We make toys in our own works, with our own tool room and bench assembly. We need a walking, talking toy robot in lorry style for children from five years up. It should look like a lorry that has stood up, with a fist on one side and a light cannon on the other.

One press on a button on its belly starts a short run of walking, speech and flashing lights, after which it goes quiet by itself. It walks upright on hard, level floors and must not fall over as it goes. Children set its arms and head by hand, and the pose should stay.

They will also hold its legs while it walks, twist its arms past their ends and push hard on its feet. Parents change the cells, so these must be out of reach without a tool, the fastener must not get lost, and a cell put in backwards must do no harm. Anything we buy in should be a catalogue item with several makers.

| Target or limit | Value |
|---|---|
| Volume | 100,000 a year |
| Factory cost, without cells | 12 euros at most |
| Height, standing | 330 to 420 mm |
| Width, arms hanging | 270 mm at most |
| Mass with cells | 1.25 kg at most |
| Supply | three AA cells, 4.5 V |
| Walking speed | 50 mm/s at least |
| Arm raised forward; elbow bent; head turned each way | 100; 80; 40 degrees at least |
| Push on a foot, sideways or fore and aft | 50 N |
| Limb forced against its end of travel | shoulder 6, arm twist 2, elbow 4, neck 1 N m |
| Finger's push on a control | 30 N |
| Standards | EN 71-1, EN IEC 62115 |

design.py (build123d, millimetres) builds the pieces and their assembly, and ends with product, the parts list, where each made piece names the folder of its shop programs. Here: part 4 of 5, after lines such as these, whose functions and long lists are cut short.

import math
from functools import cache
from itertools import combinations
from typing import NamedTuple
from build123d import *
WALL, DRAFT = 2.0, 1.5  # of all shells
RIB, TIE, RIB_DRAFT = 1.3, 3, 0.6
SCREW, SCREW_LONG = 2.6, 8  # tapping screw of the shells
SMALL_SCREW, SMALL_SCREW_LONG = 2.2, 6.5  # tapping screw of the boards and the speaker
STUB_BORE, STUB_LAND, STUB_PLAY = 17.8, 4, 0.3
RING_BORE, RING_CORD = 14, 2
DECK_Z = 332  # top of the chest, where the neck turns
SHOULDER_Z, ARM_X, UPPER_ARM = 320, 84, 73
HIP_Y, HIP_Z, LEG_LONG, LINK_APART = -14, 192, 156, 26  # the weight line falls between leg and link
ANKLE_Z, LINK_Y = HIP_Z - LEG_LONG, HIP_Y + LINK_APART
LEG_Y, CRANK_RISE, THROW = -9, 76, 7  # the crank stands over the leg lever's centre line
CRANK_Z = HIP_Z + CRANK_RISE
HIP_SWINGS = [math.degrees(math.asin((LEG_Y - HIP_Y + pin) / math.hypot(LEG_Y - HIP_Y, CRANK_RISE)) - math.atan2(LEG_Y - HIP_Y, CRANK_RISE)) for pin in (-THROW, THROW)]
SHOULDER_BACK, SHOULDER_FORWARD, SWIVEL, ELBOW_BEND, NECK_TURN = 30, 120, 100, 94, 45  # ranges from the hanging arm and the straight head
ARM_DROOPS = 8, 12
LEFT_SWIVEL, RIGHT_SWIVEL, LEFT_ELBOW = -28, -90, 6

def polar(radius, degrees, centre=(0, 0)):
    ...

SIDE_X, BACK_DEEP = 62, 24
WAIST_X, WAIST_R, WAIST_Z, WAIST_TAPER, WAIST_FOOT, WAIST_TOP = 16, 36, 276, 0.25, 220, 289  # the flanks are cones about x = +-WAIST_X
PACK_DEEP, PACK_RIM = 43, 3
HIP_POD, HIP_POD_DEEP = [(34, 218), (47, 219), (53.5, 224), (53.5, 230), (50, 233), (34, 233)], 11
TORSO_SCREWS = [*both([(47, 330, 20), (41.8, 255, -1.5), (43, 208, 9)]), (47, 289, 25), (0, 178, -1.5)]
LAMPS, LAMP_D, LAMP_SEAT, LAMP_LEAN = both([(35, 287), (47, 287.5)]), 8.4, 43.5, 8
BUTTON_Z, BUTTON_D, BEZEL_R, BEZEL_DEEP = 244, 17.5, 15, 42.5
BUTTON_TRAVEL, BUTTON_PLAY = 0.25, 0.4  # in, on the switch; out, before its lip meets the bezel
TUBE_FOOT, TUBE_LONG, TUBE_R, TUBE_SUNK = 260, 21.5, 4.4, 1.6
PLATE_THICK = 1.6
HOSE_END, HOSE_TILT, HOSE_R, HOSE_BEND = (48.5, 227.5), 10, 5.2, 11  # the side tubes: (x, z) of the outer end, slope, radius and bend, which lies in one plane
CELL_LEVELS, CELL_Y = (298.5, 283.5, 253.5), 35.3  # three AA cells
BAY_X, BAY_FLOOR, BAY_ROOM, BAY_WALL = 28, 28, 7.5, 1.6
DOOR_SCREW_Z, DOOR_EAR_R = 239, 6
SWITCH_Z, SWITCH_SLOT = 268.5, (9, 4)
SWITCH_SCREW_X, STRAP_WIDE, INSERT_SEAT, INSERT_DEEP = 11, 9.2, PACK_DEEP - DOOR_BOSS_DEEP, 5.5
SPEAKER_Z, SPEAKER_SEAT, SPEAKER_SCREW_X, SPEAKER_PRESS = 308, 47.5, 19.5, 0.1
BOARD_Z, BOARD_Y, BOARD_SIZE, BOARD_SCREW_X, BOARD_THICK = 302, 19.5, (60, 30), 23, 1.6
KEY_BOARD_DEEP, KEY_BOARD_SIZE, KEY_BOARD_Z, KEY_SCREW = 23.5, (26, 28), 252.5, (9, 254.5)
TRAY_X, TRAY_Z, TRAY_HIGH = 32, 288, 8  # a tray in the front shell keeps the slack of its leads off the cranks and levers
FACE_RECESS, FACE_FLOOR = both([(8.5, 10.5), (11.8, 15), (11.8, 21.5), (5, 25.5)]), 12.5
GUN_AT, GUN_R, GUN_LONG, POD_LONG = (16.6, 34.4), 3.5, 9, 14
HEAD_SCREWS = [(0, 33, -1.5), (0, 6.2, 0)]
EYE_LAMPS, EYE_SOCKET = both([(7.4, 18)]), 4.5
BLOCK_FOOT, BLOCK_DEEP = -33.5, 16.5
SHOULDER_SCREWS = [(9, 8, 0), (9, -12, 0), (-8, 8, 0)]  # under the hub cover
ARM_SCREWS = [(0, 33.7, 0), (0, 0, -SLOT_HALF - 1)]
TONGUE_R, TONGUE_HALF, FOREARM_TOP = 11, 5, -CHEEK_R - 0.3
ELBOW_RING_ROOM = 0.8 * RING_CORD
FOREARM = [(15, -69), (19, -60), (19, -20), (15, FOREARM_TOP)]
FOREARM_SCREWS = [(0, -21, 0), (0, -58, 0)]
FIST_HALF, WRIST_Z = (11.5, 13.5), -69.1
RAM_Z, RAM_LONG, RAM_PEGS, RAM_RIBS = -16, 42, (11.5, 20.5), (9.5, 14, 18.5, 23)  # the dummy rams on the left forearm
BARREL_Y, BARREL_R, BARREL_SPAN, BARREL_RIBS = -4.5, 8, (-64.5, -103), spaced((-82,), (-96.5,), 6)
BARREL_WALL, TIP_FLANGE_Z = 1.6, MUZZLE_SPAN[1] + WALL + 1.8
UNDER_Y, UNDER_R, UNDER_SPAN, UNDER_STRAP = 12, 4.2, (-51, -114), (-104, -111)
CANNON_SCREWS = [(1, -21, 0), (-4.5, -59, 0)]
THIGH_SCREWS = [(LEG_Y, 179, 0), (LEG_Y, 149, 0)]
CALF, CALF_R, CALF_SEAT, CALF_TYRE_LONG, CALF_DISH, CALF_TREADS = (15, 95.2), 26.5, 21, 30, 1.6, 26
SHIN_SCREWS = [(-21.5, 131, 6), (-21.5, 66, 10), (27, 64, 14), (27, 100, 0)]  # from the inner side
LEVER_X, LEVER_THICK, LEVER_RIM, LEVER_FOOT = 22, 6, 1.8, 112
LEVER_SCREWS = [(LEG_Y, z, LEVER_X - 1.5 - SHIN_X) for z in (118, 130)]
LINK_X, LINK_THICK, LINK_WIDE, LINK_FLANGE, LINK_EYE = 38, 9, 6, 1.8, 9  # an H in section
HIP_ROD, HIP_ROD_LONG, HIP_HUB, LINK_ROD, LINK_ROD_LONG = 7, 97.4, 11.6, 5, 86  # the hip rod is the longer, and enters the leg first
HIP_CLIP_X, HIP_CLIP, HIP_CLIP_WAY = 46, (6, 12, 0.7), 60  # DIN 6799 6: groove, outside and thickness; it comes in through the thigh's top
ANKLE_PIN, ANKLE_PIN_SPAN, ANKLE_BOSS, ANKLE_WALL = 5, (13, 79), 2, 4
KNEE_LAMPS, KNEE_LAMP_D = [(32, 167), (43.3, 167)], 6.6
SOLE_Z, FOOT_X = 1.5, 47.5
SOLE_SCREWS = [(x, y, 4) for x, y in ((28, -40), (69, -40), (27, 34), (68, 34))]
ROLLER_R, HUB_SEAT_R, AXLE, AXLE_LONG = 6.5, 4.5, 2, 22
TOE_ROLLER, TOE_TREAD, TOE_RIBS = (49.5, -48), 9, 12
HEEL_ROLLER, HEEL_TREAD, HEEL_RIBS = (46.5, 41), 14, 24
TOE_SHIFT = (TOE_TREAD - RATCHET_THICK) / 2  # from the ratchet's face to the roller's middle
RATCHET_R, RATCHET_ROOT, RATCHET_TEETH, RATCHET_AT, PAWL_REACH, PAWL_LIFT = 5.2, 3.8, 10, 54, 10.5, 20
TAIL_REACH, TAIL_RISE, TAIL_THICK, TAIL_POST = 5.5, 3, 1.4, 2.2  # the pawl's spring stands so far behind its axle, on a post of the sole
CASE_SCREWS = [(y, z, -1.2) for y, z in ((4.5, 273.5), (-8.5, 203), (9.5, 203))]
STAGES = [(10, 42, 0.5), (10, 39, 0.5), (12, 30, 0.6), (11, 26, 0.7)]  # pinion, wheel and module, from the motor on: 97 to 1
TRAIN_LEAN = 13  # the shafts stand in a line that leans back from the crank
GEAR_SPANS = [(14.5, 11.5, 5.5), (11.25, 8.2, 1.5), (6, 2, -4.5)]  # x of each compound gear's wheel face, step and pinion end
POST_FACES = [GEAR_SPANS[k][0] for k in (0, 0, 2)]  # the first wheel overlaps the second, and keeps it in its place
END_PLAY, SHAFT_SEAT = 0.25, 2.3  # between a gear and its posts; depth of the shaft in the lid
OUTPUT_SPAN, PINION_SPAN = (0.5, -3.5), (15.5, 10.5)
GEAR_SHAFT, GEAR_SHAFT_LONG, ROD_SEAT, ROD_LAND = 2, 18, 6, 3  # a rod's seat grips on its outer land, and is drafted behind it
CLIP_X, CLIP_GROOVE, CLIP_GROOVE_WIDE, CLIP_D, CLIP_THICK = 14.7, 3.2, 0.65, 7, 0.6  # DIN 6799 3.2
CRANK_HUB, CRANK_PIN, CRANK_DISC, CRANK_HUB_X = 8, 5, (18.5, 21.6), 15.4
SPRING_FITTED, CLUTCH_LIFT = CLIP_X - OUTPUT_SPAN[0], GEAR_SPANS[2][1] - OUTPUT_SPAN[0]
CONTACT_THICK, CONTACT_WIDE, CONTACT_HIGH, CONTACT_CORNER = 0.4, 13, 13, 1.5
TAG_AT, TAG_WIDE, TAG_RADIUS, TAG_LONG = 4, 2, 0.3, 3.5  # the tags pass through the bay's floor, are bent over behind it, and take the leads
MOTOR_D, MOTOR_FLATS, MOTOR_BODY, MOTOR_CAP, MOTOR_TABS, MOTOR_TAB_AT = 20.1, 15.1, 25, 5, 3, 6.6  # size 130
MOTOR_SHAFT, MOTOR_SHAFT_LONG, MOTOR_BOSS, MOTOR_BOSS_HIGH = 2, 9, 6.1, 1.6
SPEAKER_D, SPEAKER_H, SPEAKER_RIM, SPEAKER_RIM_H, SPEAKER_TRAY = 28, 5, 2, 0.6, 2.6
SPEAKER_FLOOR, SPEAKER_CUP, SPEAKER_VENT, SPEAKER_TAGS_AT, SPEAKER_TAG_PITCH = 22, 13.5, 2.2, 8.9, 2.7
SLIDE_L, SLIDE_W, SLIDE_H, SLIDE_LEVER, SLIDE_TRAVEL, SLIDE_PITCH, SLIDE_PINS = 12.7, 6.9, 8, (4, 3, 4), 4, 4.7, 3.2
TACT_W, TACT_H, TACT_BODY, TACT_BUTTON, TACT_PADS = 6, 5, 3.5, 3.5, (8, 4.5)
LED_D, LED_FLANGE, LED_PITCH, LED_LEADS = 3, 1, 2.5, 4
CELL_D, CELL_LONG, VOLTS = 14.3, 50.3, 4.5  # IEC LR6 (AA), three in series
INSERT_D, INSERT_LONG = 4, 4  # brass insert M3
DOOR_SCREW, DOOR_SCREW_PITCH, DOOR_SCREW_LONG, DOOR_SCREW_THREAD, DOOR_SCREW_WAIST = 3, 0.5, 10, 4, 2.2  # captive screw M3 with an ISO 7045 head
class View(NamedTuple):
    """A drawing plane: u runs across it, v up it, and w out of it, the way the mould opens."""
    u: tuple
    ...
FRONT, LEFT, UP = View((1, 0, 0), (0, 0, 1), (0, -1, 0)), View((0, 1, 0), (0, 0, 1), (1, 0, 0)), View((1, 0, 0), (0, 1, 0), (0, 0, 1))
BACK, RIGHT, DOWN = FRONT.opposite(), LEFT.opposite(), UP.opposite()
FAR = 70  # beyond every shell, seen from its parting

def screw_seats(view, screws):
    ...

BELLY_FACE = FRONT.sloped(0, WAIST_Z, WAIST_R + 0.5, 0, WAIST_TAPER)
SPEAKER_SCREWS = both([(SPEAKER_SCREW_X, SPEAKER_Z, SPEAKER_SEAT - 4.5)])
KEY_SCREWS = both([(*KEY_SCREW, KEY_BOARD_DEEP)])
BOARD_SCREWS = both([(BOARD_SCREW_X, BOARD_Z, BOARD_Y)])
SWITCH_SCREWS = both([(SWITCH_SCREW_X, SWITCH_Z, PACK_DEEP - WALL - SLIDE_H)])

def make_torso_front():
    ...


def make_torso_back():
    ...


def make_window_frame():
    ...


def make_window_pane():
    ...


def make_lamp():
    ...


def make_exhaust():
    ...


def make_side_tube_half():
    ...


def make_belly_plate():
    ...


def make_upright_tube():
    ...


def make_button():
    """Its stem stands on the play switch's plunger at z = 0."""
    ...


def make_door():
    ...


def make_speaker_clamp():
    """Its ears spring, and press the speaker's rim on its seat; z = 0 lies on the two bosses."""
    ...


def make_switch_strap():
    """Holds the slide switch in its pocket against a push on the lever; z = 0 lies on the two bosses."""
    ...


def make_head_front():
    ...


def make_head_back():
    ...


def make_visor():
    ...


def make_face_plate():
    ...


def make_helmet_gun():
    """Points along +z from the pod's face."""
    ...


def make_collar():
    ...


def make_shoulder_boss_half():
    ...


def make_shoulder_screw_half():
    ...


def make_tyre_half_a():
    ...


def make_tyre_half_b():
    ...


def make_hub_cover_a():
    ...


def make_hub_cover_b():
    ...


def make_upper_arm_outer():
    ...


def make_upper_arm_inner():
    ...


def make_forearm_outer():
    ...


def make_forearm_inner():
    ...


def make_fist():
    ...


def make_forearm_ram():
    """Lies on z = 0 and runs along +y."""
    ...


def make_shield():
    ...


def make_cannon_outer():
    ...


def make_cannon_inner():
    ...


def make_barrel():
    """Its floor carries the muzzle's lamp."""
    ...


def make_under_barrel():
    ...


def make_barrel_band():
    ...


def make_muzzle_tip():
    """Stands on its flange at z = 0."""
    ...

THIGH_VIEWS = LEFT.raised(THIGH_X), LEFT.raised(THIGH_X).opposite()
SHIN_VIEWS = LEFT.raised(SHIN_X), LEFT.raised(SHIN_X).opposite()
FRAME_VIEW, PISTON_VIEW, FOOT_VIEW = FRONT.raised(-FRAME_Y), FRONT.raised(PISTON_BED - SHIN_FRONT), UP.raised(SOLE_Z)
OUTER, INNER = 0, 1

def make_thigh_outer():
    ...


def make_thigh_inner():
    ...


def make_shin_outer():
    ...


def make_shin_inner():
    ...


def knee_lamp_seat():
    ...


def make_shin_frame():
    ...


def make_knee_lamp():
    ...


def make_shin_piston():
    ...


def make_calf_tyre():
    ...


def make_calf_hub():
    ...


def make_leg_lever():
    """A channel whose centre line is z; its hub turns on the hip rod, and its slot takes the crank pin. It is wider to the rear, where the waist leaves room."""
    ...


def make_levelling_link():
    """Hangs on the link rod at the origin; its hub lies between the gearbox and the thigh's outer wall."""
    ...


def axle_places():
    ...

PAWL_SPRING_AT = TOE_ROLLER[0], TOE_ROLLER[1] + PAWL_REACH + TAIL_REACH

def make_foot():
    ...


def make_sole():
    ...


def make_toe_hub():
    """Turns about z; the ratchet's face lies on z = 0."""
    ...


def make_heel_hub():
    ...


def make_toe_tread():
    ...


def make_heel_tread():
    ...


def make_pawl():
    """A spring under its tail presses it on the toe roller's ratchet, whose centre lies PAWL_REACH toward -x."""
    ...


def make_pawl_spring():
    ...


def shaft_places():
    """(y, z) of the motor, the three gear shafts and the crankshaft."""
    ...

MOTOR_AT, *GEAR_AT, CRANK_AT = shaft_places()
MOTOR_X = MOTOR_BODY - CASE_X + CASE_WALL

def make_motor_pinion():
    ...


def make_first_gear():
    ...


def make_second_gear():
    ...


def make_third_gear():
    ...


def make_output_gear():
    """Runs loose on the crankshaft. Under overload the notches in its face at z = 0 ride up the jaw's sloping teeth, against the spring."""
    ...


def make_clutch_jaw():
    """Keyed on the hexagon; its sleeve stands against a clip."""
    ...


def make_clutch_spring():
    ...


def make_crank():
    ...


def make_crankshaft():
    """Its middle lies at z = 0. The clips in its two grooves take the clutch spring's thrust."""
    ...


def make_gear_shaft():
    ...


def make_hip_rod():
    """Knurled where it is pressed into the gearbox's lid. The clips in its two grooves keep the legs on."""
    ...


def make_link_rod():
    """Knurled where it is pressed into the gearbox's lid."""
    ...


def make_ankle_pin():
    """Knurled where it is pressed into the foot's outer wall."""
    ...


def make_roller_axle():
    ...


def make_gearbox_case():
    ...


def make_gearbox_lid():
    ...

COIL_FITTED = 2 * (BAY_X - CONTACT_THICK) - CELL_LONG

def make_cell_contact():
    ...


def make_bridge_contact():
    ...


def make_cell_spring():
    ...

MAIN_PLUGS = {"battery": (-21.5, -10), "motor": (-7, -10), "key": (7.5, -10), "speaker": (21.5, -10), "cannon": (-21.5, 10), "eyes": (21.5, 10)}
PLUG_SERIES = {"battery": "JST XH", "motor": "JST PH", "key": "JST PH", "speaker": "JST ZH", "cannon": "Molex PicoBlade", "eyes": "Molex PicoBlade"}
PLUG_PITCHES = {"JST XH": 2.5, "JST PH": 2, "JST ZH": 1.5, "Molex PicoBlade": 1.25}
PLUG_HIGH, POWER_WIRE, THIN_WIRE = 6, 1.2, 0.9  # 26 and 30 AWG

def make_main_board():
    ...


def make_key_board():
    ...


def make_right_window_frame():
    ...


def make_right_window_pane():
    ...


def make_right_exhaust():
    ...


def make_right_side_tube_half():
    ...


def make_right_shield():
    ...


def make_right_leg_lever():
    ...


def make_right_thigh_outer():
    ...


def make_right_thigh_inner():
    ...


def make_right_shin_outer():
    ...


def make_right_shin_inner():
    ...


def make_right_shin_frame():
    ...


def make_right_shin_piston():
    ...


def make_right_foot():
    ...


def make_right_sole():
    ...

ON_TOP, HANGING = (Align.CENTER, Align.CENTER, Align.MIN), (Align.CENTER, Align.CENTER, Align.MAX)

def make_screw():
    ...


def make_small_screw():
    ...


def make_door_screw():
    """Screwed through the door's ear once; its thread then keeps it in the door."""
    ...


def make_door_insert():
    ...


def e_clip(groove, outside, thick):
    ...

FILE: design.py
def make_shaft_clip():
    return e_clip(CLIP_GROOVE, CLIP_D, CLIP_THICK)


def make_hip_clip():
    return e_clip(*HIP_CLIP)


def make_friction_ring():
    with BuildPart() as ring:
        Torus((RING_BORE + RING_CORD) / 2, RING_CORD / 2)
    return ring.part


def make_cell():
    with BuildPart() as cell:
        Cylinder(CELL_D / 2, CELL_LONG - 1.2, align=ON_TOP)
        chamfer(cell.edges().filter_by(GeomType.CIRCLE), 0.4)
        Cylinder(2.55, CELL_LONG, align=ON_TOP)
    return cell.part


def make_led():
    with BuildPart() as led:
        Cylinder(LED_D / 2, 5.2, align=ON_TOP)
        fillet(led.edges().group_by(Axis.Z)[-1], 1.4)
        Cylinder(LED_D / 2 + 0.4, LED_FLANGE, align=ON_TOP)
        with GridLocations(LED_PITCH, 0, 2, 1):
            Box(0.5, 0.5, LED_LEADS, align=HANGING)
    return led.part


def make_motor():
    with BuildPart() as motor:
        for less, top, long in ((0, 0, MOTOR_BODY - MOTOR_CAP), (1, MOTOR_CAP - MOTOR_BODY, MOTOR_CAP)):  # can and end cap
            with BuildSketch(Plane.XY.offset(top)):
                Circle((MOTOR_D - less) / 2)
                Rectangle(MOTOR_D + 1, MOTOR_FLATS - less, mode=Mode.INTERSECT)
            extrude(amount=-long)
        fillet(motor.faces().sort_by(Axis.Z)[-1].edges(), 0.9)
        Cylinder(MOTOR_BOSS / 2, MOTOR_BOSS_HIGH, align=ON_TOP)
        Cylinder(MOTOR_SHAFT / 2 + 0.02, 2 * MOTOR_BOSS_HIGH + 2, mode=Mode.SUBTRACT)
        with Locations((0, 0, -MOTOR_BODY)):
            Cylinder(MOTOR_BOSS / 2, MOTOR_TABS / 2, align=HANGING)  # rear bearing
            with GridLocations(2 * MOTOR_TAB_AT, 0, 2, 1):
                Box(0.4, 2, MOTOR_TABS, align=HANGING)
    return motor.part


def make_motor_shaft():
    with BuildPart() as shaft:
        with Locations((0, 0, MOTOR_SHAFT_LONG)):
            Cylinder(MOTOR_SHAFT / 2, MOTOR_SHAFT_LONG + MOTOR_BOSS_HIGH + 0.9, align=HANGING)
        chamfer(shaft.edges().group_by(Axis.Z)[-1], 0.2)
    return shaft.part


def make_speaker_basket():
    rim, floor, top = SPEAKER_D / 2 - SPEAKER_RIM - 0.8, SPEAKER_FLOOR / 2, -SPEAKER_RIM_H
    with BuildPart() as basket:
        with BuildSketch(Plane.XZ):
            Polygon((0, -SPEAKER_TRAY), (floor, -SPEAKER_TRAY), (rim, top), (SPEAKER_D / 2, top), (SPEAKER_D / 2, top - 0.5), (rim + 0.5, top - 0.5),
                    (floor + 0.4, -SPEAKER_TRAY - 0.5), (0, -SPEAKER_TRAY - 0.5), align=None)
        revolve(axis=Axis.Z)
        with PolarLocations(SPEAKER_TAGS_AT, 6):
            Cylinder(SPEAKER_VENT / 2, FAR, mode=Mode.SUBTRACT)
        with Locations((0, 0, -SPEAKER_H)):
            Cylinder(SPEAKER_CUP / 2, SPEAKER_H - SPEAKER_TRAY, align=ON_TOP)  # the magnet in its cup
        fillet(basket.edges().group_by(Axis.Z)[0], 0.5)
    return basket.part


def make_speaker_cone():
    rim, top, low = SPEAKER_D / 2 - SPEAKER_RIM - 0.02, -SPEAKER_RIM_H, 0.6 - SPEAKER_TRAY
    line = [(0, low + 1.2), (2.5, low + 0.9), (4.9, low), (rim - 2.8, top), (rim - 1.8, top + 0.2), (rim - 0.8, top), (rim, top)]
    with BuildPart() as cone:
        with BuildSketch(Plane.XZ):
            Polygon(*line, *((r, z + 0.25) for r, z in reversed(line)), align=None)
        revolve(axis=Axis.Z)
    return cone.part


def make_speaker_gasket():
    with BuildPart() as gasket:
        with BuildSketch():
            Circle(SPEAKER_D / 2)
            Circle(SPEAKER_D / 2 - SPEAKER_RIM, mode=Mode.SUBTRACT)
        extrude(amount=-SPEAKER_RIM_H)
    return gasket.part


def make_speaker_terminals():
    with BuildPart() as terminals:
        with Locations((0, -SPEAKER_TAGS_AT, -SPEAKER_TRAY - 0.5)):
            Box(5.1, 3.6, 0.6, align=HANGING)
            with GridLocations(SPEAKER_TAG_PITCH, 0, 2, 1):
                Cylinder(1.1, 0.8, align=HANGING)
    return terminals.part


def make_power_switch():
    with BuildPart() as body:
        Box(SLIDE_L - 0.4, SLIDE_W - 0.4, SLIDE_H, align=ON_TOP)
        with Locations((0, 0, SLIDE_H)):
            Box(SLIDE_L, SLIDE_W, SLIDE_H - 0.8, align=HANGING)  # steel frame
            Box(SLIDE_LEVER[0] + SLIDE_TRAVEL + 0.2, SLIDE_LEVER[1] + 0.2, 2, mode=Mode.SUBTRACT)
        with GridLocations(SLIDE_PITCH, 0, 3, 1):
            Box(1.2, 0.4, SLIDE_PINS, align=HANGING)
    return body.part


def make_power_switch_lever():
    with BuildPart() as lever:
        with Locations((-SLIDE_TRAVEL / 2, 0, SLIDE_H + SLIDE_LEVER[2])):
            Box(*SLIDE_LEVER[:2], SLIDE_LEVER[2] + 0.95, align=HANGING)
    return lever.part


def make_play_switch():
    side = TACT_W / 2
    with BuildPart() as body:
        Box(TACT_W, TACT_W, TACT_BODY, align=ON_TOP)
        with Locations((0, 0, TACT_BODY)):
            Cylinder(TACT_BUTTON / 2 + 0.1, 2.6, mode=Mode.SUBTRACT)
        with BuildSketch(Plane.XZ.offset(TACT_PADS[1] / 2), Plane.XZ.offset(-TACT_PADS[1] / 2)):
            Polygon((side + 0.4, 0), (TACT_PADS[0] / 2 + 0.5, 0), (TACT_PADS[0] / 2 + 0.5, 0.3), (side + 0.7, 0.3), (side + 0.7, 1.3), (side - 0.3, 1.3), (side - 0.3, 1),
                    (side + 0.4, 1), align=None)
            mirror(about=Plane.YZ)
        extrude(amount=0.35, both=True)
    return body.part


def make_play_switch_plunger():
    with BuildPart() as plunger:
        with Locations((0, 0, TACT_H)):
            Cylinder(TACT_BUTTON / 2, TACT_H - TACT_BODY + 0.8, align=HANGING)
        chamfer(plunger.edges().group_by(Axis.Z)[-1], 0.15)
    return plunger.part


# ================================================================ assembly
HERE, ABOUT_TURN = Location(), Rot(0, 0, 180)
HEAD = Pos(0, 0, DECK_Z)
SIDES = {"left": 1, "right": -1}
ARM_ROOTS = [Pos(side * ARM_X, 0, SHOULDER_Z) * Rot(droop, 0, 0) for side, droop in zip(SIDES.values(), ARM_DROOPS)]
ELBOWS = [root * Rot(0, 0, swivel) * Pos(0, 0, -UPPER_ARM) for root, swivel in zip(ARM_ROOTS, (LEFT_SWIVEL, RIGHT_SWIVEL))]
SHOULDERS, UPPER_ARMS = ([left, right * ABOUT_TURN] for left, right in (ARM_ROOTS, ELBOWS))
FOREARM_AT, CANNON_AT = ELBOWS[0] * Rot(-LEFT_ELBOW, 0, 0), ELBOWS[1]
SIDE_TUBES = [Pos(side * HOSE_END[0], -HIP_POD_DEEP, HOSE_END[1]) * Rot(0, side * HOSE_TILT, 0) for side in SIDES.values()]
MOTOR_PLACE, IN_LINE = LEFT.seat(*MOTOR_AT, MOTOR_X) * Rot(0, 0, TRAIN_LEAN), Rot(0, 0, TRAIN_LEAN - 90)

SPEAKER_PLACE, SWITCH_PLACE = FRONT.seat(0, SPEAKER_Z, SPEAKER_SEAT), BACK.seat(0, SWITCH_Z, PACK_DEEP - WALL - SLIDE_H)
MAIN_BOARD_PLACE, KEY_BOARD_PLACE = FRONT.seat(0, BOARD_Z, -BOARD_Y), FRONT.seat(0, KEY_BOARD_Z, KEY_BOARD_DEEP - BOARD_THICK)
EYE_LED_PLACES = [HEAD * FRONT.seat(x, z, FACE_FLOOR - EYE_SOCKET - LED_FLANGE) * Rot(0, 0, 90) for x, z in EYE_LAMPS]
MUZZLE_LED_PLACE = CANNON_AT * DOWN.seat(0, BARREL_Y, -BARREL_SPAN[1] - BARREL_WALL - LED_FLANGE)
CONTACT_ENDS = [*((RIGHT, z) for z in CELL_LEVELS), (LEFT, CELL_LEVELS[2]), (LEFT, sum(CELL_LEVELS[:2]) / 2)]
CONTACT_PLACES = [view.seat(BAY_FLOOR, z, -BAY_X) * Rot(0, 0, -90) for view, z in CONTACT_ENDS]
COIL_PLACES = [view.seat(CELL_Y, z, CONTACT_THICK - BAY_X) for view, z in zip((LEFT, RIGHT, LEFT), CELL_LEVELS)]  # at the cells' minus ends


def on_both_legs(view):
    """A view of the left leg, and the same view of the right one."""
    return view, View(*((-k[0], k[1], k[2]) for k in view))


def leg_screws(view, screws):
    return [seat for handed in on_both_legs(view) for seat in screw_seats(handed, screws)]


def on_axle(place, shift=0.0):
    """In the left foot and the right."""
    return [LEFT.seat(place[1], ROLLER_R, side * place[0] + shift) for side in SIDES.values()]


if __name__ == "__main__":
    screw, small_screw, ring, led, cell, cell_contact, lamp = make_screw(), make_small_screw(), make_friction_ring(), make_led(), make_cell(), make_cell_contact(), make_lamp()
    boss_half, screw_half = make_shoulder_boss_half(), make_shoulder_screw_half()
    tyre_a, tyre_b, cover_a, cover_b = make_tyre_half_a(), make_tyre_half_b(), make_hub_cover_a(), make_hub_cover_b()
    arm_outer, arm_inner, ram, tube, right_tube = make_upper_arm_outer(), make_upper_arm_inner(), make_forearm_ram(), make_side_tube_half(), make_right_side_tube_half()
    link, knee_lamp, calf_tyre, calf_hub = make_levelling_link(), make_knee_lamp(), make_calf_tyre(), make_calf_hub()
    toe_hub, toe_tread, heel_hub, heel_tread, pawl = make_toe_hub(), make_toe_tread(), make_heel_hub(), make_heel_tread(), make_pawl()
    cell_spring, pawl_spring, clip, hip_clip = make_cell_spring(), make_pawl_spring(), make_shaft_clip(), make_hip_clip()
    crank, gear_shaft, ankle_pin, axle = make_crank(), make_gear_shaft(), make_ankle_pin(), make_roller_axle()

    assembly = Compound(children=[
        HERE * make_torso_back(),  # Torso back-1
        HERE * make_torso_front(),  # Torso front-1
        *[seat * screw for seat in screw_seats(BACK, TORSO_SCREWS)],  # Torso screw
        HERE * make_window_frame(),  # Window frame-1
        HERE * make_right_window_frame(),  # Right window frame-1
        HERE * make_window_pane(),  # Window pane-1
        HERE * make_right_window_pane(),  # Right window pane-1
        *[FRONT.seat(x, z, LAMP_SEAT) * Rot(0, 0, math.copysign(LAMP_LEAN, -x)) * lamp for x, z in LAMPS],  # Lamp
        HERE * make_exhaust(),  # Exhaust-1
        HERE * make_right_exhaust(),  # Right exhaust-1
        *[place * tube for place in (SIDE_TUBES[0], SIDE_TUBES[1] * Rot(0, 180, 0))],  # Side tube half
        *[place * right_tube for place in (SIDE_TUBES[0] * Rot(0, 180, 0), SIDE_TUBES[1])],  # Right side tube half
        HERE * make_belly_plate(),  # Belly plate-1
        Pos(BELLY_FACE.at(0, TUBE_FOOT, PLATE_THICK)) * Rot(90 + math.degrees(math.atan(WAIST_TAPER)), 0, 0) * make_upright_tube(),  # Upright tube-1
        FRONT.seat(0, BUTTON_Z, KEY_BOARD_DEEP + TACT_H) * make_button(),  # Button-1
        FRONT.seat(0, BUTTON_Z, KEY_BOARD_DEEP) * make_play_switch(),  # Play switch-1
        FRONT.seat(0, BUTTON_Z, KEY_BOARD_DEEP) * make_play_switch_plunger(),  # Play switch plunger-1
        KEY_BOARD_PLACE * make_key_board(),  # Key board-1
        *[BACK.seat(x, z, BOARD_THICK - w) * small_screw for x, z, w in KEY_SCREWS],  # Key board screw
        SPEAKER_PLACE * make_speaker_basket(),  # Speaker basket-1
        SPEAKER_PLACE * make_speaker_cone(),  # Speaker cone-1
        SPEAKER_PLACE * make_speaker_gasket(),  # Speaker gasket-1
        SPEAKER_PLACE * make_speaker_terminals(),  # Speaker terminals-1
        FRONT.seat(0, SPEAKER_Z, SPEAKER_SCREWS[0][2]) * make_speaker_clamp(),  # Speaker clamp-1
        *[BACK.seat(x, z, BOARD_THICK - w) * small_screw for x, z, w in SPEAKER_SCREWS],  # Speaker screw
        MAIN_BOARD_PLACE * make_main_board(),  # Main board-1
        *[FRONT.seat(x, z, BOARD_THICK - w) * small_screw for x, z, w in BOARD_SCREWS],  # Main board screw
        SWITCH_PLACE * make_power_switch(),  # Power switch-1
        SWITCH_PLACE * make_power_switch_lever(),  # Power switch lever-1
        FRONT.seat(0, SWITCH_Z, -SWITCH_SCREWS[0][2]) * make_switch_strap(),  # Switch strap-1
        *[FRONT.seat(x, z, WALL - w) * small_screw for x, z, w in SWITCH_SCREWS],  # Switch screw
        *[place * cell_contact for place in CONTACT_PLACES[:-1]],  # Cell contact
        CONTACT_PLACES[-1] * make_bridge_contact(),  # Bridge contact-1
        *[place * cell_spring for place in COIL_PLACES],  # Cell spring
        *[place * Pos(0, 0, COIL_FITTED) * cell for place in COIL_PLACES],  # Cell
        HERE * make_door(),  # Door-1
        BACK.seat(0, DOOR_SCREW_Z, PACK_DEEP + WALL) * make_door_screw(),  # Door screw-1
        BACK.seat(0, DOOR_SCREW_Z, INSERT_SEAT) * make_door_insert(),  # Door insert-1

        HERE * make_gearbox_case(),  # Gearbox case-1
        HERE * make_gearbox_lid(),  # Gearbox lid-1
        *[seat * screw for seat in screw_seats(LEFT, CASE_SCREWS)],  # Gearbox screw
        MOTOR_PLACE * make_motor(),  # Motor-1
        MOTOR_PLACE * make_motor_shaft(),  # Motor shaft-1
        LEFT.seat(*MOTOR_AT, PINION_SPAN[1]) * IN_LINE * make_motor_pinion(),  # Motor pinion-1
        *[LEFT.seat(*at, face + SHAFT_SEAT - GEAR_SHAFT_LONG) * gear_shaft for at, face in zip(GEAR_AT, POST_FACES)],  # Gear shaft
        LEFT.seat(*GEAR_AT[0], GEAR_SPANS[0][1]) * IN_LINE * make_first_gear(),  # First gear-1
        LEFT.seat(*GEAR_AT[1], GEAR_SPANS[1][1]) * IN_LINE * make_second_gear(),  # Second gear-1
        LEFT.seat(*GEAR_AT[2], GEAR_SPANS[2][1]) * IN_LINE * make_third_gear(),  # Third gear-1
        LEFT.seat(*CRANK_AT, OUTPUT_SPAN[1]) * make_output_gear(),  # Output gear-1
        LEFT.seat(*CRANK_AT, OUTPUT_SPAN[1]) * make_clutch_jaw(),  # Clutch jaw-1
        LEFT.seat(*CRANK_AT, OUTPUT_SPAN[0]) * make_clutch_spring(),  # Clutch spring-1
        LEFT.seat(*CRANK_AT, 0) * make_crankshaft(),  # Crankshaft-1
        *[view.seat(*CRANK_AT, CLIP_X) * ABOUT_TURN * clip for view in (LEFT, RIGHT)],  # Shaft clip
        *[view.seat(*CRANK_AT, CRANK_DISC[0]) * crank for view in (LEFT, RIGHT)],  # Crank
        LEFT.seat(HIP_Y, HIP_Z, -HIP_ROD_LONG / 2) * make_hip_rod(),  # Hip rod-1
        LEFT.seat(LINK_Y, HIP_Z, -LINK_ROD_LONG / 2) * make_link_rod(),  # Link rod-1
        *[view.seat(HIP_Y, HIP_Z, HIP_CLIP_X) * Rot(0, 0, side * HIP_CLIP_WAY) * ABOUT_TURN * hip_clip for view, side in ((LEFT, 1), (RIGHT, -1))],  # Hip clip

        Pos(LEVER_X, LEG_Y, HIP_Z) * make_leg_lever(),  # Leg lever-1
        Pos(-LEVER_X, LEG_Y, HIP_Z) * make_right_leg_lever(),  # Right leg lever-1
        *[Pos(side * LINK_X, LINK_Y, HIP_Z) * turn * link for side, turn in ((1, HERE), (-1, ABOUT_TURN))],  # Levelling link
        HERE * make_thigh_outer(),  # Thigh outer-1
        HERE * make_thigh_inner(),  # Thigh inner-1
        HERE * make_right_thigh_outer(),  # Right thigh outer-1
        HERE * make_right_thigh_inner(),  # Right thigh inner-1
        *[seat * screw for seat in leg_screws(THIGH_VIEWS[OUTER], THIGH_SCREWS)],  # Thigh screw
        HERE * make_shin_outer(),  # Shin outer-1
        HERE * make_shin_inner(),  # Shin inner-1
        HERE * make_right_shin_outer(),  # Right shin outer-1
        HERE * make_right_shin_inner(),  # Right shin inner-1
        *[seat * screw for seat in leg_screws(SHIN_VIEWS[INNER], SHIN_SCREWS + LEVER_SCREWS)],  # Shin screw
        HERE * make_shin_frame(),  # Shin frame-1
        HERE * make_right_shin_frame(),  # Right shin frame-1
        HERE * make_shin_piston(),  # Shin piston-1
        HERE * make_right_shin_piston(),  # Right shin piston-1
        *[view.seat(x, z, knee_lamp_seat()) * knee_lamp for view in on_both_legs(FRAME_VIEW) for x, z in KNEE_LAMPS],  # Knee lamp
        *[view.seat(*CALF, CALF_SEAT) * calf_tyre for view in on_both_legs(SHIN_VIEWS[OUTER])],  # Calf tyre
        *[view.seat(*CALF, CALF_SEAT + CALF_TYRE_LONG - CALF_DISH) * calf_hub for view in on_both_legs(SHIN_VIEWS[OUTER])],  # Calf hub
        *[view.seat(y, ANKLE_Z, ANKLE_PIN_SPAN[0]) * ankle_pin for view in (LEFT, RIGHT) for y in (HIP_Y, LINK_Y)],  # Ankle pin
        HERE * make_foot(),  # Foot-1
        HERE * make_right_foot(),  # Right foot-1
        HERE * make_sole(),  # Sole-1
        HERE * make_right_sole(),  # Right sole-1
        *[seat * screw for seat in leg_screws(FOOT_VIEW.opposite(), SOLE_SCREWS)],  # Sole screw
        *[seat * axle for place in axle_places() for seat in on_axle(place, -AXLE_LONG / 2)],  # Roller axle
        *[seat * toe_hub for seat in on_axle(TOE_ROLLER, -TOE_SHIFT)],  # Toe hub
        *[seat * toe_tread for seat in on_axle(TOE_ROLLER, -TOE_SHIFT)],  # Toe tread
        *[seat * pawl for seat in on_axle(axle_places()[1], -TOE_SHIFT)],  # Pawl
        *[view.seat(*PAWL_SPRING_AT, WALL) * pawl_spring for view in on_both_legs(FOOT_VIEW)],  # Pawl spring
        *[seat * heel_hub for seat in on_axle(HEEL_ROLLER)],  # Heel hub
        *[seat * heel_tread for seat in on_axle(HEEL_ROLLER, -HEEL_TREAD / 2)],  # Heel tread

        HEAD * make_head_front(),  # Head front-1
        HEAD * make_head_back(),  # Head back-1
        *[HEAD * seat * screw for seat in screw_seats(BACK, HEAD_SCREWS)],  # Head screw
        HEAD * make_visor(),  # Visor-1
        HEAD * make_face_plate(),  # Face plate-1
        HEAD * FRONT.seat(*GUN_AT, 0) * make_helmet_gun(),  # Helmet gun-1
        HEAD * Pos(0, 0, STUB_PLAY) * make_collar(),  # Collar-1
        HEAD * Pos(0, 0, -STUB_LAND / 2) * ring,  # Neck ring-1
        *[place * led for place in (*EYE_LED_PLACES, MUZZLE_LED_PLACE)],  # LED

        *[place * boss_half for place in SHOULDERS],  # Shoulder boss half
        *[place * screw_half for place in SHOULDERS],  # Shoulder screw half
        *[place * seat * screw for place in SHOULDERS for seat in screw_seats(BACK, SHOULDER_SCREWS)],  # Shoulder screw
        *[place * tyre_a for place in SHOULDERS],  # Tyre half a
        *[place * tyre_b for place in SHOULDERS],  # Tyre half b
        *[place * cover_a for place in SHOULDERS],  # Hub cover a
        *[place * cover_b for place in SHOULDERS],  # Hub cover b
        *[place * RIGHT.seat(0, 0, ARM_X - SIDE_X + STUB_LAND / 2) * ring for place in SHOULDERS],  # Shoulder ring
        *[place * arm_outer for place in UPPER_ARMS],  # Upper arm outer
        *[place * arm_inner for place in UPPER_ARMS],  # Upper arm inner
        *[place * seat * screw for place in UPPER_ARMS for seat in screw_seats(RIGHT, ARM_SCREWS)],  # Arm screw
        *[place * Pos(0, 0, UPPER_ARM + BLOCK_FOOT + STUB_LAND / 2) * ring for place in UPPER_ARMS],  # Swivel ring
        *[place * LEFT.seat(0, 0, TONGUE_HALF + ELBOW_RING_ROOM / 2) * ring for place in UPPER_ARMS],  # Elbow ring
        FOREARM_AT * make_forearm_outer(),  # Forearm outer-1
        FOREARM_AT * make_forearm_inner(),  # Forearm inner-1
        *[FOREARM_AT * seat * screw for seat in screw_seats(RIGHT, FOREARM_SCREWS)],  # Forearm screw
        *[FOREARM_AT * turn * BACK.seat(0, RAM_Z, FOREARM[1][0]) * ram for turn in (HERE, ABOUT_TURN)],  # Forearm ram
        FOREARM_AT * Pos(0, 0, WRIST_Z) * make_fist(),  # Fist-1
        FOREARM_AT * make_shield(),  # Shield-1
        CANNON_AT * make_cannon_outer(),  # Cannon outer-1
        CANNON_AT * make_cannon_inner(),  # Cannon inner-1
        *[CANNON_AT * seat * screw for seat in screw_seats(LEFT, CANNON_SCREWS)],  # Cannon screw
        CANNON_AT * Pos(0, BARREL_Y, 0) * make_barrel(),  # Barrel-1
        CANNON_AT * Pos(0, UNDER_Y, 0) * make_under_barrel(),  # Under barrel-1
        CANNON_AT * make_barrel_band(),  # Barrel band-1
        CANNON_AT * DOWN.seat(0, BARREL_Y, -TIP_FLANGE_Z) * make_muzzle_tip(),  # Muzzle tip-1
        CANNON_AT * make_right_shield(),  # Right shield-1
    ])

    # ============================================================ pieces
    BLUE, BLACK, GREY, SILVER = "#16309c plastic", "#17171a plastic", "#8b8b8d plastic", "#d5d7db paint"
    ORANGE, RED, ACETAL = "#e8561c plastic", "#d81f26 plastic", "#eeeade plastic"
    made = {
        ("ABS", BLUE): ["Torso back", "Torso front", "Door", "Head front", "Head back", "Shoulder boss half", "Shoulder screw half", "Upper arm outer", "Upper arm inner",
                        "Shield", "Right shield", "Shin outer", "Shin inner", "Right shin outer", "Right shin inner"],
        ("ABS", BLACK): ["Helmet gun", "Tyre half a", "Tyre half b", "Fist", "Forearm ram", "Barrel", "Under barrel", "Thigh outer", "Thigh inner", "Right thigh outer",
                         "Right thigh inner", "Shin piston", "Right shin piston",
                         "Calf tyre", "Foot", "Right foot", "Sole", "Right sole", "Speaker clamp", "Switch strap", "Gearbox case", "Gearbox lid"],
        ("PA6-GF30", BLACK): ["Leg lever", "Right leg lever", "Levelling link"],
        ("ABS", GREY): ["Hub cover a", "Hub cover b", "Forearm outer", "Forearm inner", "Cannon outer", "Cannon inner", "Barrel band", "Shin frame", "Right shin frame",
                        "Calf hub"],
        ("ABS", SILVER): ["Window frame", "Right window frame", "Exhaust", "Right exhaust", "Belly plate", "Face plate", "Collar"],
        ("ABS", "#d9d22b plastic"): ["Lamp"],
        ("ABS", RED): ["Knee lamp"],
        ("PC", "#1f52e0 plastic"): ["Window pane", "Right window pane"],
        ("PC", ORANGE): ["Side tube half", "Right side tube half", "Upright tube", "Muzzle tip"],
        ("PC", RED): ["Button", "Visor"],
        ("acetal (POM)", ACETAL): ["Motor pinion", "First gear", "Second gear", "Third gear", "Output gear", "Clutch jaw", "Crank", "Heel hub"],
        ("acetal (POM)", BLACK): ["Toe hub", "Pawl"],
        ("TPE", "black rubber"): ["Toe tread", "Heel tread"],
        ("cold-heading steel C10C", "steel"): ["Gear shaft", "Ankle pin", "Roller axle"],
        ("bolt steel 23MnB4", "steel"): ["Hip rod", "Link rod"],
        ("free-cutting steel 11SMnPb30", "steel"): ["Crankshaft"],
        ("spring steel", "steel"): ["Clutch spring", "Pawl spring"],
        ("spring steel", "nickel"): ["Cell spring"],
        ("steel DC01", "nickel"): ["Cell contact", "Bridge contact"],
        ("FR4", "green"): ["Main board", "Key board"],
    }
    units = {
        "small brushed DC motor 130, 6 V, 12500 rpm": [("Motor", "steel", "zinc steel", 16.6), ("Motor shaft", "steel", "steel", 0.27)],
        "small loudspeaker 28 x 5, 8 ohm, 0.5 W": [("Speaker basket", "zinc steel", "zinc steel", 5.2), ("Speaker cone", "polyester film", "black", 0.16),
                                                   ("Speaker gasket", "grey board", "grey", 0.08), ("Speaker terminals", "epoxy board with solder pads", "green", 0.03)],
        "slide switch SPDT, 12.7 x 6.9, 4 mm travel, lever 4": [("Power switch", "zinc steel", "zinc steel", 1.54), ("Power switch lever", "pom", "black plastic", 0.3)],
        "tactile switch 6 x 6 x 5, surface mount, 1.6 N": [("Play switch", "pa6", "black plastic", 0.25), ("Play switch plunger", "pom", "grey plastic", 0.03)],
    }
    pieces = {name: {"folder": name.lower().replace(" ", "_"), "material": material, "finish": finish} for (material, finish), names in made.items() for name in names}
    pieces |= {name: {"bought": unit, "material": material, "finish": finish, "grams": grams} for unit, parts in units.items() for name, material, finish, grams in parts}
    pieces |= {f"{name} screw": {"bought": f"TAPPING {SCREW}x{SCREW_LONG}"}
               for name in ("Torso", "Gearbox", "Thigh", "Shin", "Sole", "Head", "Shoulder", "Arm", "Forearm", "Cannon")}
    pieces |= {f"{name} screw": {"bought": f"TAPPING {SMALL_SCREW}x{SMALL_SCREW_LONG}"} for name in ("Key board", "Main board", "Speaker", "Switch")}
    pieces |= {f"{name} ring": {"bought": f"ORING {RING_BORE}x{RING_CORD}"} for name in ("Neck", "Shoulder", "Swivel", "Elbow")}
    pieces["Door screw"] = {"bought": f"captive pan head screw M{DOOR_SCREW}x{DOOR_SCREW_LONG}, waisted, thread {DOOR_SCREW_THREAD} long",
                            "material": "steel", "finish": "zinc steel", "grams": 0.75,
                            "threads": [{"male": True, "d": DOOR_SCREW, "pitch": DOOR_SCREW_PITCH, "from": [0, 0, DOOR_SCREW_THREAD - DOOR_SCREW_LONG], "to": [0, 0, -DOOR_SCREW_LONG]}]}
    pieces["Door"]["threads"] = [{"male": False, "d": DOOR_SCREW, "pitch": DOOR_SCREW_PITCH, "from": [0, PACK_DEEP + WALL, DOOR_SCREW_Z], "to": [0, PACK_DEEP, DOOR_SCREW_Z]}]
    pieces |= {"Door insert": {"bought": f"INSERT M{DOOR_SCREW}x{INSERT_LONG}"},
               "Shaft clip": {"bought": f"DIN6799 {CLIP_GROOVE}"}, "Hip clip": {"bought": f"DIN6799 {HIP_CLIP[0]}"}, "Cell": {"bought": "CELL AA"}, "LED": {"bought": f"LED {LED_D}"}}
    for name in ("Speaker clamp", "Speaker cone"):
        pieces[name]["flexible"] = True
    for name in ("Cell contact", "Bridge contact"):  # their tags are bent over in the bay
        pieces[name]["set"] = True

    X, Y, Z = Vector(1, 0, 0), Vector(0, 1, 0), Vector(0, 0, 1)

    def copies(name, count, nth=1):
        """The nth run of so many copies."""
        return [f"{name}-{count * (nth - 1) + k + 1}" for k in range(count)]

    def point(place, *at):
        return [round(k, 3) for k in (place * Pos(*at)).position]

    def way(place, along):
        return [round(k, 5) for k in (place * Pos(along)).position - place.position]

    def put(names, come_from=None, travel=40):
        return {"put": [names] if isinstance(names, str) else names} | ({"from": list(come_from), "travel": travel} if come_from else {})

    def group(name, *steps):
        return {"group": name, "steps": list(steps)}

    def hinge(name, on, moves, at, axis, **more):
        return {"name": name, "type": "hinge", "on": on, "moves": moves, "at": list(at), "axis": list(axis), **more}

    # ============================================================ the drive in the torso
    gears = ["Motor pinion-1", "First gear-1", "Second gear-1", "Third gear-1", "Output gear-1"]
    shafts = ["rotor", "first gear", "second gear", "third gear", "crank"]
    # The button only rests on its plunger, and the axles lie loose in their saddles; each is listed with one body
    bodies = {"torso": ["Torso back-1"], "rotor": ["Motor shaft-1", gears[0]], **{name: [gear] for name, gear in zip(shafts[1:4], gears[1:4])},
              "crank": ["Crankshaft-1", "Crank-1", "Crank-2", "Clutch jaw-1", "Clutch spring-1", *copies("Shaft clip", 2)], "output gear": [gears[4]],
              "button": ["Button-1", "Play switch plunger-1"], "switch lever": ["Power switch lever-1"]}
    joints = [hinge(name, "torso", name, (0, *at), X) for name, at in zip(shafts, shaft_places())]
    # The output gear also turns on the shaft as it lifts; the clutch joint gives only the lift
    joints += [{"name": "clutch", "type": "slide", "on": "crank", "moves": "output gear", "at": [OUTPUT_SPAN[1], *CRANK_AT], "axis": list(X), "range": [0, CLUTCH_LIFT]},
               {"name": "play", "type": "slide", "on": "torso", "moves": "button", "at": [0, -KEY_BOARD_DEEP - TACT_H, BUTTON_Z], "axis": list(Y), "range": [0, BUTTON_TRAVEL]},
               {"name": "power", "type": "slide", "on": "torso", "moves": "switch lever", "at": point(SWITCH_PLACE, 0, 0, SLIDE_H), "axis": list(X), "range": [0, SLIDE_TRAVEL]}]
    couples = [{"follows": shafts[k], "drive": shafts[k + 1], "ratio": -wheel / pinion, "between": gears[k:k + 2]}
               for k, (pinion, wheel, module) in reversed(list(enumerate(STAGES)))]
    minus_ends = list(zip(copies("Cell spring", 3), ("Bridge contact-1", "Cell contact-2", "Cell contact-4")))
    joins = [["Motor pinion-1", "Motor shaft-1", "press"], *([crank, "Crankshaft-1", "press"] for crank in copies("Crank", 2)),
             *([clip, "Crankshaft-1", "snap"] for clip in copies("Shaft clip", 2)), *([shaft, "Gearbox case-1", "press"] for shaft in copies("Gear shaft", 3)),
             *([steel, half, "press"] for steel in ("Hip rod-1", "Link rod-1") for half in ("Gearbox case-1", "Gearbox lid-1")),
             *([clip, "Hip rod-1", "snap"] for clip in copies("Hip clip", 2)),
             *([contact, "Torso back-1", "stake"] for contact in (*copies("Cell contact", 4), "Bridge contact-1")),  # their tags are bent over
             *([spring, plate, "solder"] for spring, plate in minus_ends),
             ["Door insert-1", "Torso back-1", "press"],  # its knurl is sunk in hot
             ["Play switch-1", "Key board-1", "solder"], ["Upright tube-1", "Belly plate-1", "glue"],
             *([trim, "Torso front-1", "glue"] for trim in ("Window frame-1", "Right window frame-1", "Exhaust-1", "Right exhaust-1", "Belly plate-1", *copies("Lamp", 4),
                                                            *copies("Side tube half", 2))),
             *([f"Side tube half-{k}", f"Right side tube half-{k}", "glue"] for k in (1, 2))]
    springs = [{"copy": "Clutch spring-1", "from": ["crank", [CLIP_X, *CRANK_AT]], "to": ["output gear", [OUTPUT_SPAN[0], *CRANK_AT]]}]
    stops = [{"joint": "clutch", "at": at, "between": [gears[4], met]} for at, met in ((0, "Clutch jaw-1"), (CLUTCH_LIFT, gears[3]))]
    loops, followers, wheels = [], [], []
    order = [
        group("motor", put(["Motor-1", "Motor shaft-1"]), put(gears[0], X, 10)),
        group("crankshaft", put("Crankshaft-1"), put("Shaft clip-2", Y, 8), put("Clutch jaw-1", X), put(gears[4], X), put("Clutch spring-1", X)),
        group("gearbox", put("Gearbox case-1"), put(copies("Gear shaft", 3), X), put("@motor", X), put("@crankshaft", X, 45), *(put(gear, X) for gear in gears[3:0:-1]),
              put("Shaft clip-1", Y, 8), put("Gearbox lid-1", X), put(copies("Gearbox screw", len(CASE_SCREWS)), X), put("Crank-1", X, 10), put("Crank-2", -X, 10),
              put(["Hip rod-1", "Link rod-1"], X, 70)),
    ]

    # ============================================================ legs and feet
    for n, (name, side) in enumerate(SIDES.items(), 1):
        def handed(piece):
            return f"{piece}-1" if side > 0 else f"Right {piece.lower()}-1"

        out, pins, spring_at = X * side, copies("Ankle pin", 2, n), [side * PAWL_SPRING_AT[0], PAWL_SPRING_AT[1]]
        toe, pivot, heel = ((side * x, y, ROLLER_R) for x, y in axle_places())
        axles, sole_screws = [f"Roller axle-{2 * k + n}" for k in range(3)], copies("Sole screw", len(SOLE_SCREWS), n)
        thigh_screws, shin_screws, knee_lamps = copies("Thigh screw", len(THIGH_SCREWS), n), copies("Shin screw", len(SHIN_SCREWS + LEVER_SCREWS), n), copies("Knee lamp", 2, n)
        bodies |= {f"{name} leg": [*map(handed, ("Leg lever", "Thigh outer", "Thigh inner", "Shin outer", "Shin inner", "Shin frame", "Shin piston")), *thigh_screws,
                                   *shin_screws, *knee_lamps, f"Calf tyre-{n}", f"Calf hub-{n}"],
                   f"{name} link": [f"Levelling link-{n}"], f"{name} foot": [handed("Foot"), handed("Sole"), *sole_screws, *axles, *pins, f"Pawl spring-{n}"],
                   f"{name} toe roller": [f"Toe hub-{n}", f"Toe tread-{n}"], f"{name} pawl": [f"Pawl-{n}"], f"{name} heel roller": [f"Heel hub-{n}", f"Heel tread-{n}"]}
        joints += [hinge(f"{name} hip", "torso", f"{name} leg", (side * LEVER_X, HIP_Y, HIP_Z), X, range=HIP_SWINGS),
                   hinge(f"{name} link", "torso", f"{name} link", (side * LINK_X, LINK_Y, HIP_Z), X, range=HIP_SWINGS),
                   hinge(f"{name} ankle", f"{name} leg", f"{name} foot", (side * FOOT_X, HIP_Y, ANKLE_Z), -X, range=HIP_SWINGS),
                   hinge(f"{name} toe roller", f"{name} foot", f"{name} toe roller", toe, X), hinge(f"{name} heel roller", f"{name} foot", f"{name} heel roller", heel, X),
                   hinge(f"{name} pawl", f"{name} foot", f"{name} pawl", pivot, X, range=[-PAWL_LIFT, 1])]
        loops += [{"between": [f"{name} leg", "crank"], "at": [side * (LEVER_X + LEVER_THICK / 2), LEG_Y, CRANK_Z + side * THROW], "axis": list(X), "type": "slot",
                   "along": list(Z)},
                  {"between": [f"{name} link", f"{name} foot"], "at": [side * LINK_X, LINK_Y, ANKLE_Z], "axis": list(X)}]
        followers += [{"joint": f"{name} pawl", "between": [f"Pawl-{n}", f"Toe hub-{n}"], "toward": 1}]
        springs += [{"copy": f"Pawl spring-{n}", "from": [f"{name} foot", [*spring_at, SOLE_Z + WALL]], "to": [f"{name} pawl", [*spring_at, ROLLER_R + TAIL_RISE]]}]
        stops += [{"joint": f"{name} pawl", "at": -PAWL_LIFT, "between": [f"Pawl-{n}", handed("Sole")]}]
        wheels += [[f"{name} toe roller", f"Toe tread-{n}"], [f"{name} heel roller", f"Heel tread-{n}"]]
        joins += [[handed("Shin frame"), handed("Shin outer"), "glue"], [handed("Shin piston"), handed("Shin outer"), "glue"],
                  *([lamp, handed("Shin frame"), "glue"] for lamp in knee_lamps),
                  [f"Calf tyre-{n}", handed("Shin outer"), "glue"], [f"Calf hub-{n}", f"Calf tyre-{n}", "glue"],
                  *([f"{end} tread-{n}", f"{end} hub-{n}", "press"] for end in ("Toe", "Heel")), *([pin, handed("Foot"), "press"] for pin in pins)]
        order += [
            group(f"{name} toe roller", put(f"Toe hub-{n}"), put(f"Toe tread-{n}", X, 20), put(axles[0], X, 25)),
            group(f"{name} pawl", put(f"Pawl-{n}"), put(axles[1], X, 25)),
            group(f"{name} heel roller", put(f"Heel hub-{n}"), put(f"Heel tread-{n}", X, 20), put(axles[2], X, 25)),
            group(f"{name} sole", put(handed("Sole")), put(f"@{name} toe roller", Z, 20), put(f"@{name} heel roller", Z, 20), put(f"Pawl spring-{n}", Z, 20),
                  put(f"@{name} pawl", Z, 20) | {"turn": {"at": list(pivot), "axis": list(X), "angle": -PAWL_LIFT}}),
            group(f"{name} foot", put(handed("Foot")), put(f"Levelling link-{n}", Z, 30), put(pins, out, 70), put(f"@{name} sole", -Z, 20), put(sole_screws, -Z, 20)),
            group(f"{name} leg", put(handed("Thigh inner")), put(handed("Leg lever"), out), put(f"@{name} foot", out), put(handed("Thigh outer"), out), put(thigh_screws, out),
                  put(handed("Shin inner"), -out, 50), put(handed("Shin outer"), out, 50), put(shin_screws, -out),
                  put(handed("Shin piston"), -Y), put(handed("Shin frame"), -Y), put(knee_lamps, -Y, 10), put(f"Calf tyre-{n}", out), put(f"Calf hub-{n}", out, 10)),
        ]

    # ============================================================ arms and head, set by hand
    STRETCHED = {"in_place": "opened"}  # an O-ring is stretched over its stub's flange

    def along_arm(place, *steps):
        """Steps whose ways are given in the frame of a limb."""
        return [step | {"from": way(place, Vector(step["from"]))} if "from" in step else step for step in steps]

    forearm_screws, cannon_screws, head_screws = copies("Forearm screw", len(FOREARM_SCREWS)), copies("Cannon screw", len(CANNON_SCREWS)), copies("Head screw", len(HEAD_SCREWS))
    forearms = {"left": ["Forearm outer-1", "Forearm inner-1", *forearm_screws, *copies("Forearm ram", 2), "Fist-1", "Shield-1"],
                "right": ["Cannon outer-1", "Cannon inner-1", *cannon_screws, "Barrel-1", "Under barrel-1", "Barrel band-1", "Muzzle tip-1", "LED-3", "Right shield-1"]}
    joins += [*([part, "Forearm outer-1", "glue"] for part in (*copies("Forearm ram", 2), "Fist-1", "Shield-1")), ["Right shield-1", "Cannon outer-1", "glue"],
              *([part, "Cannon outer-1", "glue"] for part in ("Barrel-1", "Muzzle tip-1", "Cannon inner-1")), ["Barrel-1", "Cannon inner-1", "glue"],
              ["Barrel band-1", "Barrel-1", "glue"], ["Under barrel-1", "Barrel band-1", "glue"], ["LED-3", "Barrel-1", "glue"]]

    order += [
        group("left forearm", *along_arm(FOREARM_AT, put("Forearm outer-1"), put("Fist-1", -X), put("Forearm inner-1", -X), put(forearm_screws, -X), put("Forearm ram-1", Y, 10),
                                         put("Forearm ram-2", -Y, 10))),
        group("barrels", *along_arm(CANNON_AT, put("Barrel-1"), put("LED-3", Z, 50), put("Barrel band-1", Z, 20), put("Under barrel-1", -Z, 40))),
        group("right forearm", *along_arm(CANNON_AT, put("Cannon outer-1"), put("@barrels", X), put("Muzzle tip-1", X), put("Cannon inner-1", X), put(cannon_screws, X))),
    ]
    for n, (name, swivel, bent) in enumerate((("left", LEFT_SWIVEL, LEFT_ELBOW), ("right", RIGHT_SWIVEL, 0)), 1):
        shoulder, arm, elbow, droop, shield = SHOULDERS[n - 1], UPPER_ARMS[n - 1], ELBOWS[n - 1], ARM_DROOPS[n - 1], forearms[name][-1]
        shoulder_screws, arm_screws = copies("Shoulder screw", len(SHOULDER_SCREWS), n), copies("Arm screw", len(ARM_SCREWS), n)
        boss, well, outer, inner = (f"{part}-{n}" for part in ("Shoulder boss half", "Shoulder screw half", "Upper arm outer", "Upper arm inner"))
        tyres, covers = ([f"{part} {k}-{n}" for k in "ab"] for part in ("Tyre half", "Hub cover"))
        bodies |= {f"{name} shoulder": [boss, well, *shoulder_screws, *tyres, *covers, f"Shoulder ring-{n}"],
                   f"{name} upper arm": [outer, inner, *arm_screws, f"Swivel ring-{n}", f"Elbow ring-{n}"], f"{name} forearm": forearms[name]}
        # Each has its whole range once the arm is swung or turned clear of the body
        joints += [hinge(f"{name} shoulder", "torso", f"{name} shoulder", point(shoulder, SIDE_X - ARM_X, 0, 0), -X, range=[droop - SHOULDER_BACK, droop + SHOULDER_FORWARD],
                         holds_by=[f"Shoulder ring-{n}", "Torso front-1"], after={f"{name} swivel": -swivel}),
                   hinge(f"{name} swivel", f"{name} shoulder", f"{name} upper arm", point(shoulder, 0, 0, BLOCK_FOOT), way(shoulder, Z), range=[-SWIVEL - swivel, SWIVEL - swivel],
                         holds_by=[f"Swivel ring-{n}", boss], after={f"{name} shoulder": 90}),
                   hinge(f"{name} elbow", f"{name} upper arm", f"{name} forearm", point(elbow, 0, 0, 0), way(elbow, -X), range=[-bent, ELBOW_BEND - bent],
                         holds_by=[f"Elbow ring-{n}", forearms[name][0]], after={f"{name} swivel": -swivel})]
        ends = zip(joints[-3:], ([[(well, boss)[n - 1], "Torso back-1"], [(boss, well)[n - 1], "Torso front-1"]], [[outer, boss], [outer, well]], [[forearms[name][0], outer]] * 2))
        stops += [{"joint": joint["name"], "at": at, "between": meeting} for joint, pairs in ends for at, meeting in zip(joint["range"], pairs)]
        joins += [[well, boss, "glue"],  # along the stub and its lug, which then take the stop's torque as one tube
                  [tyres[0], boss, "glue"], [tyres[1], well, "glue"], *([cover, tyre, "glue"] for cover, tyre in zip(covers, tyres))]
        order += [
            group(f"{name} upper arm", *along_arm(arm, put(outer), put(f"Elbow ring-{n}", -X), put(f"@{name} forearm", -X, 60), put(inner, -X), put(arm_screws, -X),
                                                  put(shield, X, 20)), put(f"Swivel ring-{n}") | STRETCHED),
            group(f"{name} arm", *along_arm(shoulder, put(boss), put(f"@{name} upper arm", Y, 60), put(well, Y), put(shoulder_screws, Y), put(tyres[0], -Y), put(tyres[1], Y),
                                            put(covers[0], -Y), put(covers[1], Y)), put(f"Shoulder ring-{n}") | STRETCHED),
        ]
    eyes = copies("LED", len(EYE_LAMPS))
    bodies["head"] = ["Head front-1", "Head back-1", *head_screws, "Visor-1", "Face plate-1", "Helmet gun-1", "Collar-1", "Neck ring-1", *eyes]
    joints += [hinge("neck", "torso", "head", (0, 0, DECK_Z), Z, range=[-NECK_TURN, NECK_TURN], holds_by=["Neck ring-1", "Torso front-1"])]
    stops += [{"joint": "neck", "at": at, "between": ["Head back-1", "Torso back-1"]} for at in (-NECK_TURN, NECK_TURN)]
    joins += [*([eye, "Head front-1", "glue"] for eye in eyes), ["Visor-1", "Head front-1", "glue"], ["Face plate-1", "Visor-1", "glue"], ["Helmet gun-1", "Head back-1", "glue"],
              ["Collar-1", "Head front-1", "glue"]]

    # ============================================================ closing the torso
    order += [
        group("head", put("Head front-1"), put(eyes, Y, 20), put("Visor-1", -Y, 20), put("Face plate-1", -Y, 20), put("Head back-1", Y), put(head_screws, Y),
              put("Helmet gun-1", -Y, 20), put("Collar-1", -Z, 20), put("Neck ring-1") | STRETCHED),
        group("key board", put("Key board-1"), put(["Play switch-1", "Play switch plunger-1"], -Y, 10)),
        *(group(f"side tube {k}", put(f"Side tube half-{k}"), put(f"Right side tube half-{k}", way(place, Z * (2 * k - 3)), 10)) for k, place in enumerate(SIDE_TUBES, 1)),
        group("front", put("Torso front-1"), put([f"Speaker {part}-1" for part in ("basket", "cone", "gasket", "terminals")], Y, 60), put("Speaker clamp-1", Y, 60),
              put(copies("Speaker screw", 2), Y, 60),
              put("@key board", Y), put(copies("Key board screw", 2), Y), *(put(part, -Y, 20) for part in (
                  ["Window pane-1", "Right window pane-1"], ["Window frame-1", "Right window frame-1"], copies("Lamp", len(LAMPS)), ["Exhaust-1", "Right exhaust-1"],
                  "Button-1", "Belly plate-1", "Upright tube-1", "@side tube 1", "@side tube 2"))),
        group("walker", put("@gearbox"), put("@left leg", X), put("@right leg", -X), put(copies("Hip clip", 2), (0, *polar(1, HIP_CLIP_WAY)), 25)),
        *(group(f"minus end {k}", put(plate), put(spring, way(place, Z), 10)) for k, ((spring, plate), place) in enumerate(zip(minus_ends, COIL_PLACES), 1)),
        put("Torso back-1"), put("Door insert-1", Y, 10), put(["Cell contact-1", "Cell contact-3"], Y, 25), *(put(f"@minus end {k}", Y, 25) for k in (1, 2, 3)),
        put(["Power switch-1", "Power switch lever-1"], -Y, 50), put("Switch strap-1", -Y, 50), put(copies("Switch screw", 2), -Y, 50),
        put("Main board-1", -Y), put(copies("Main board screw", 2), -Y),
        *(put(part, -Y, 110) for part in ("@left arm", "@right arm", "@walker", "@head", "@front")), put(copies("Torso screw", len(TORSO_SCREWS)), Y),
        put(copies("Cell", 3), Y, 25), {"put": ["Door-1"], "path": [[0, 0, -3], [0, 20, 0]]}, put("Door screw-1", Y, 15),
    ]

    # ============================================================ wiring
    # One rail: 4.5 V from three AA cells, 0.45 A on the walk and 1 A at the start, through the slide switch, a polarity guard and a 1.1 A resettable fuse.
    # The slide switch cuts the drive, and the clutch keeps the motor from stalling.
    # Cells: plug J1 (XH, 3 A), 26 AWG. Motor: MOSFET Q1, plug J2 (PH, 2 A), 26 AWG. Speaker: Q2, plug J3 (ZH, 1 A).
    # Play switch and belly lamps: plug J4 (PH, three pins). Cannon and eye lamps: chip outputs, plugs J5 and J6 (PicoBlade).
    # The leads are laid through tongue and stubs before their shells are closed; the order lists only the pieces
    # Speaker and key board have service loops: they are plugged in while the front shell lies beside the back one, and fold into its tray as it goes on.
    def run(body, place, *points):
        return [(body, (place * Pos(*at)).position) for at in points]

    def inside(*points):
        return run("torso", HERE, *points)

    def plug(name, pin):
        """The last stretch, into a plug on the main board; pins count from its middle."""
        (x, y), pitch = MAIN_PLUGS[name], PLUG_PITCHES[PLUG_SERIES[name]]
        return run("torso", MAIN_BOARD_PLACE, *((x + pin * pitch, y, BOARD_THICK + high) for high in (PLUG_HIGH, 0)))

    def service_loop(folds, high, lane):
        """Folded to and fro across the tray, up to its open edge; the leads of one plug lie in lanes side by side."""
        bend = 5
        return inside(*((*polar(bend + way * lane, 270 + way * a, (way * (TRAY_X - 2 * bend), -2 * bend * k)), TRAY_Z + RIB + high)
                        for k in range(folds, 0, -1) for way in [(-1) ** k] for a in (0, 90, 180)))

    def tag(side, cell_number, leg):
        return side * (BAY_X + TAG_LONG - 0.5), BAY_FLOOR - BAY_WALL - CONTACT_THICK, CELL_LEVELS[cell_number - 1] + leg * TAG_AT

    def wire(colour, d, stations):
        legs = [(b - a).normalized() for (_, a), (_, b) in zip(stations, stations[1:])]
        headings = [(before + after).normalized() for before, after in zip([legs[0], *legs], [*legs, legs[-1]])]
        through = [[body, [round(k, 2) for k in at], [round(k, 3) for k in heading]] for (body, at), heading in zip(stations, headings)]
        return {"d": d, "finish": f"{colour} plastic", "through": through}

    switch_y = PACK_DEEP - WALL - SLIDE_H - SLIDE_PINS
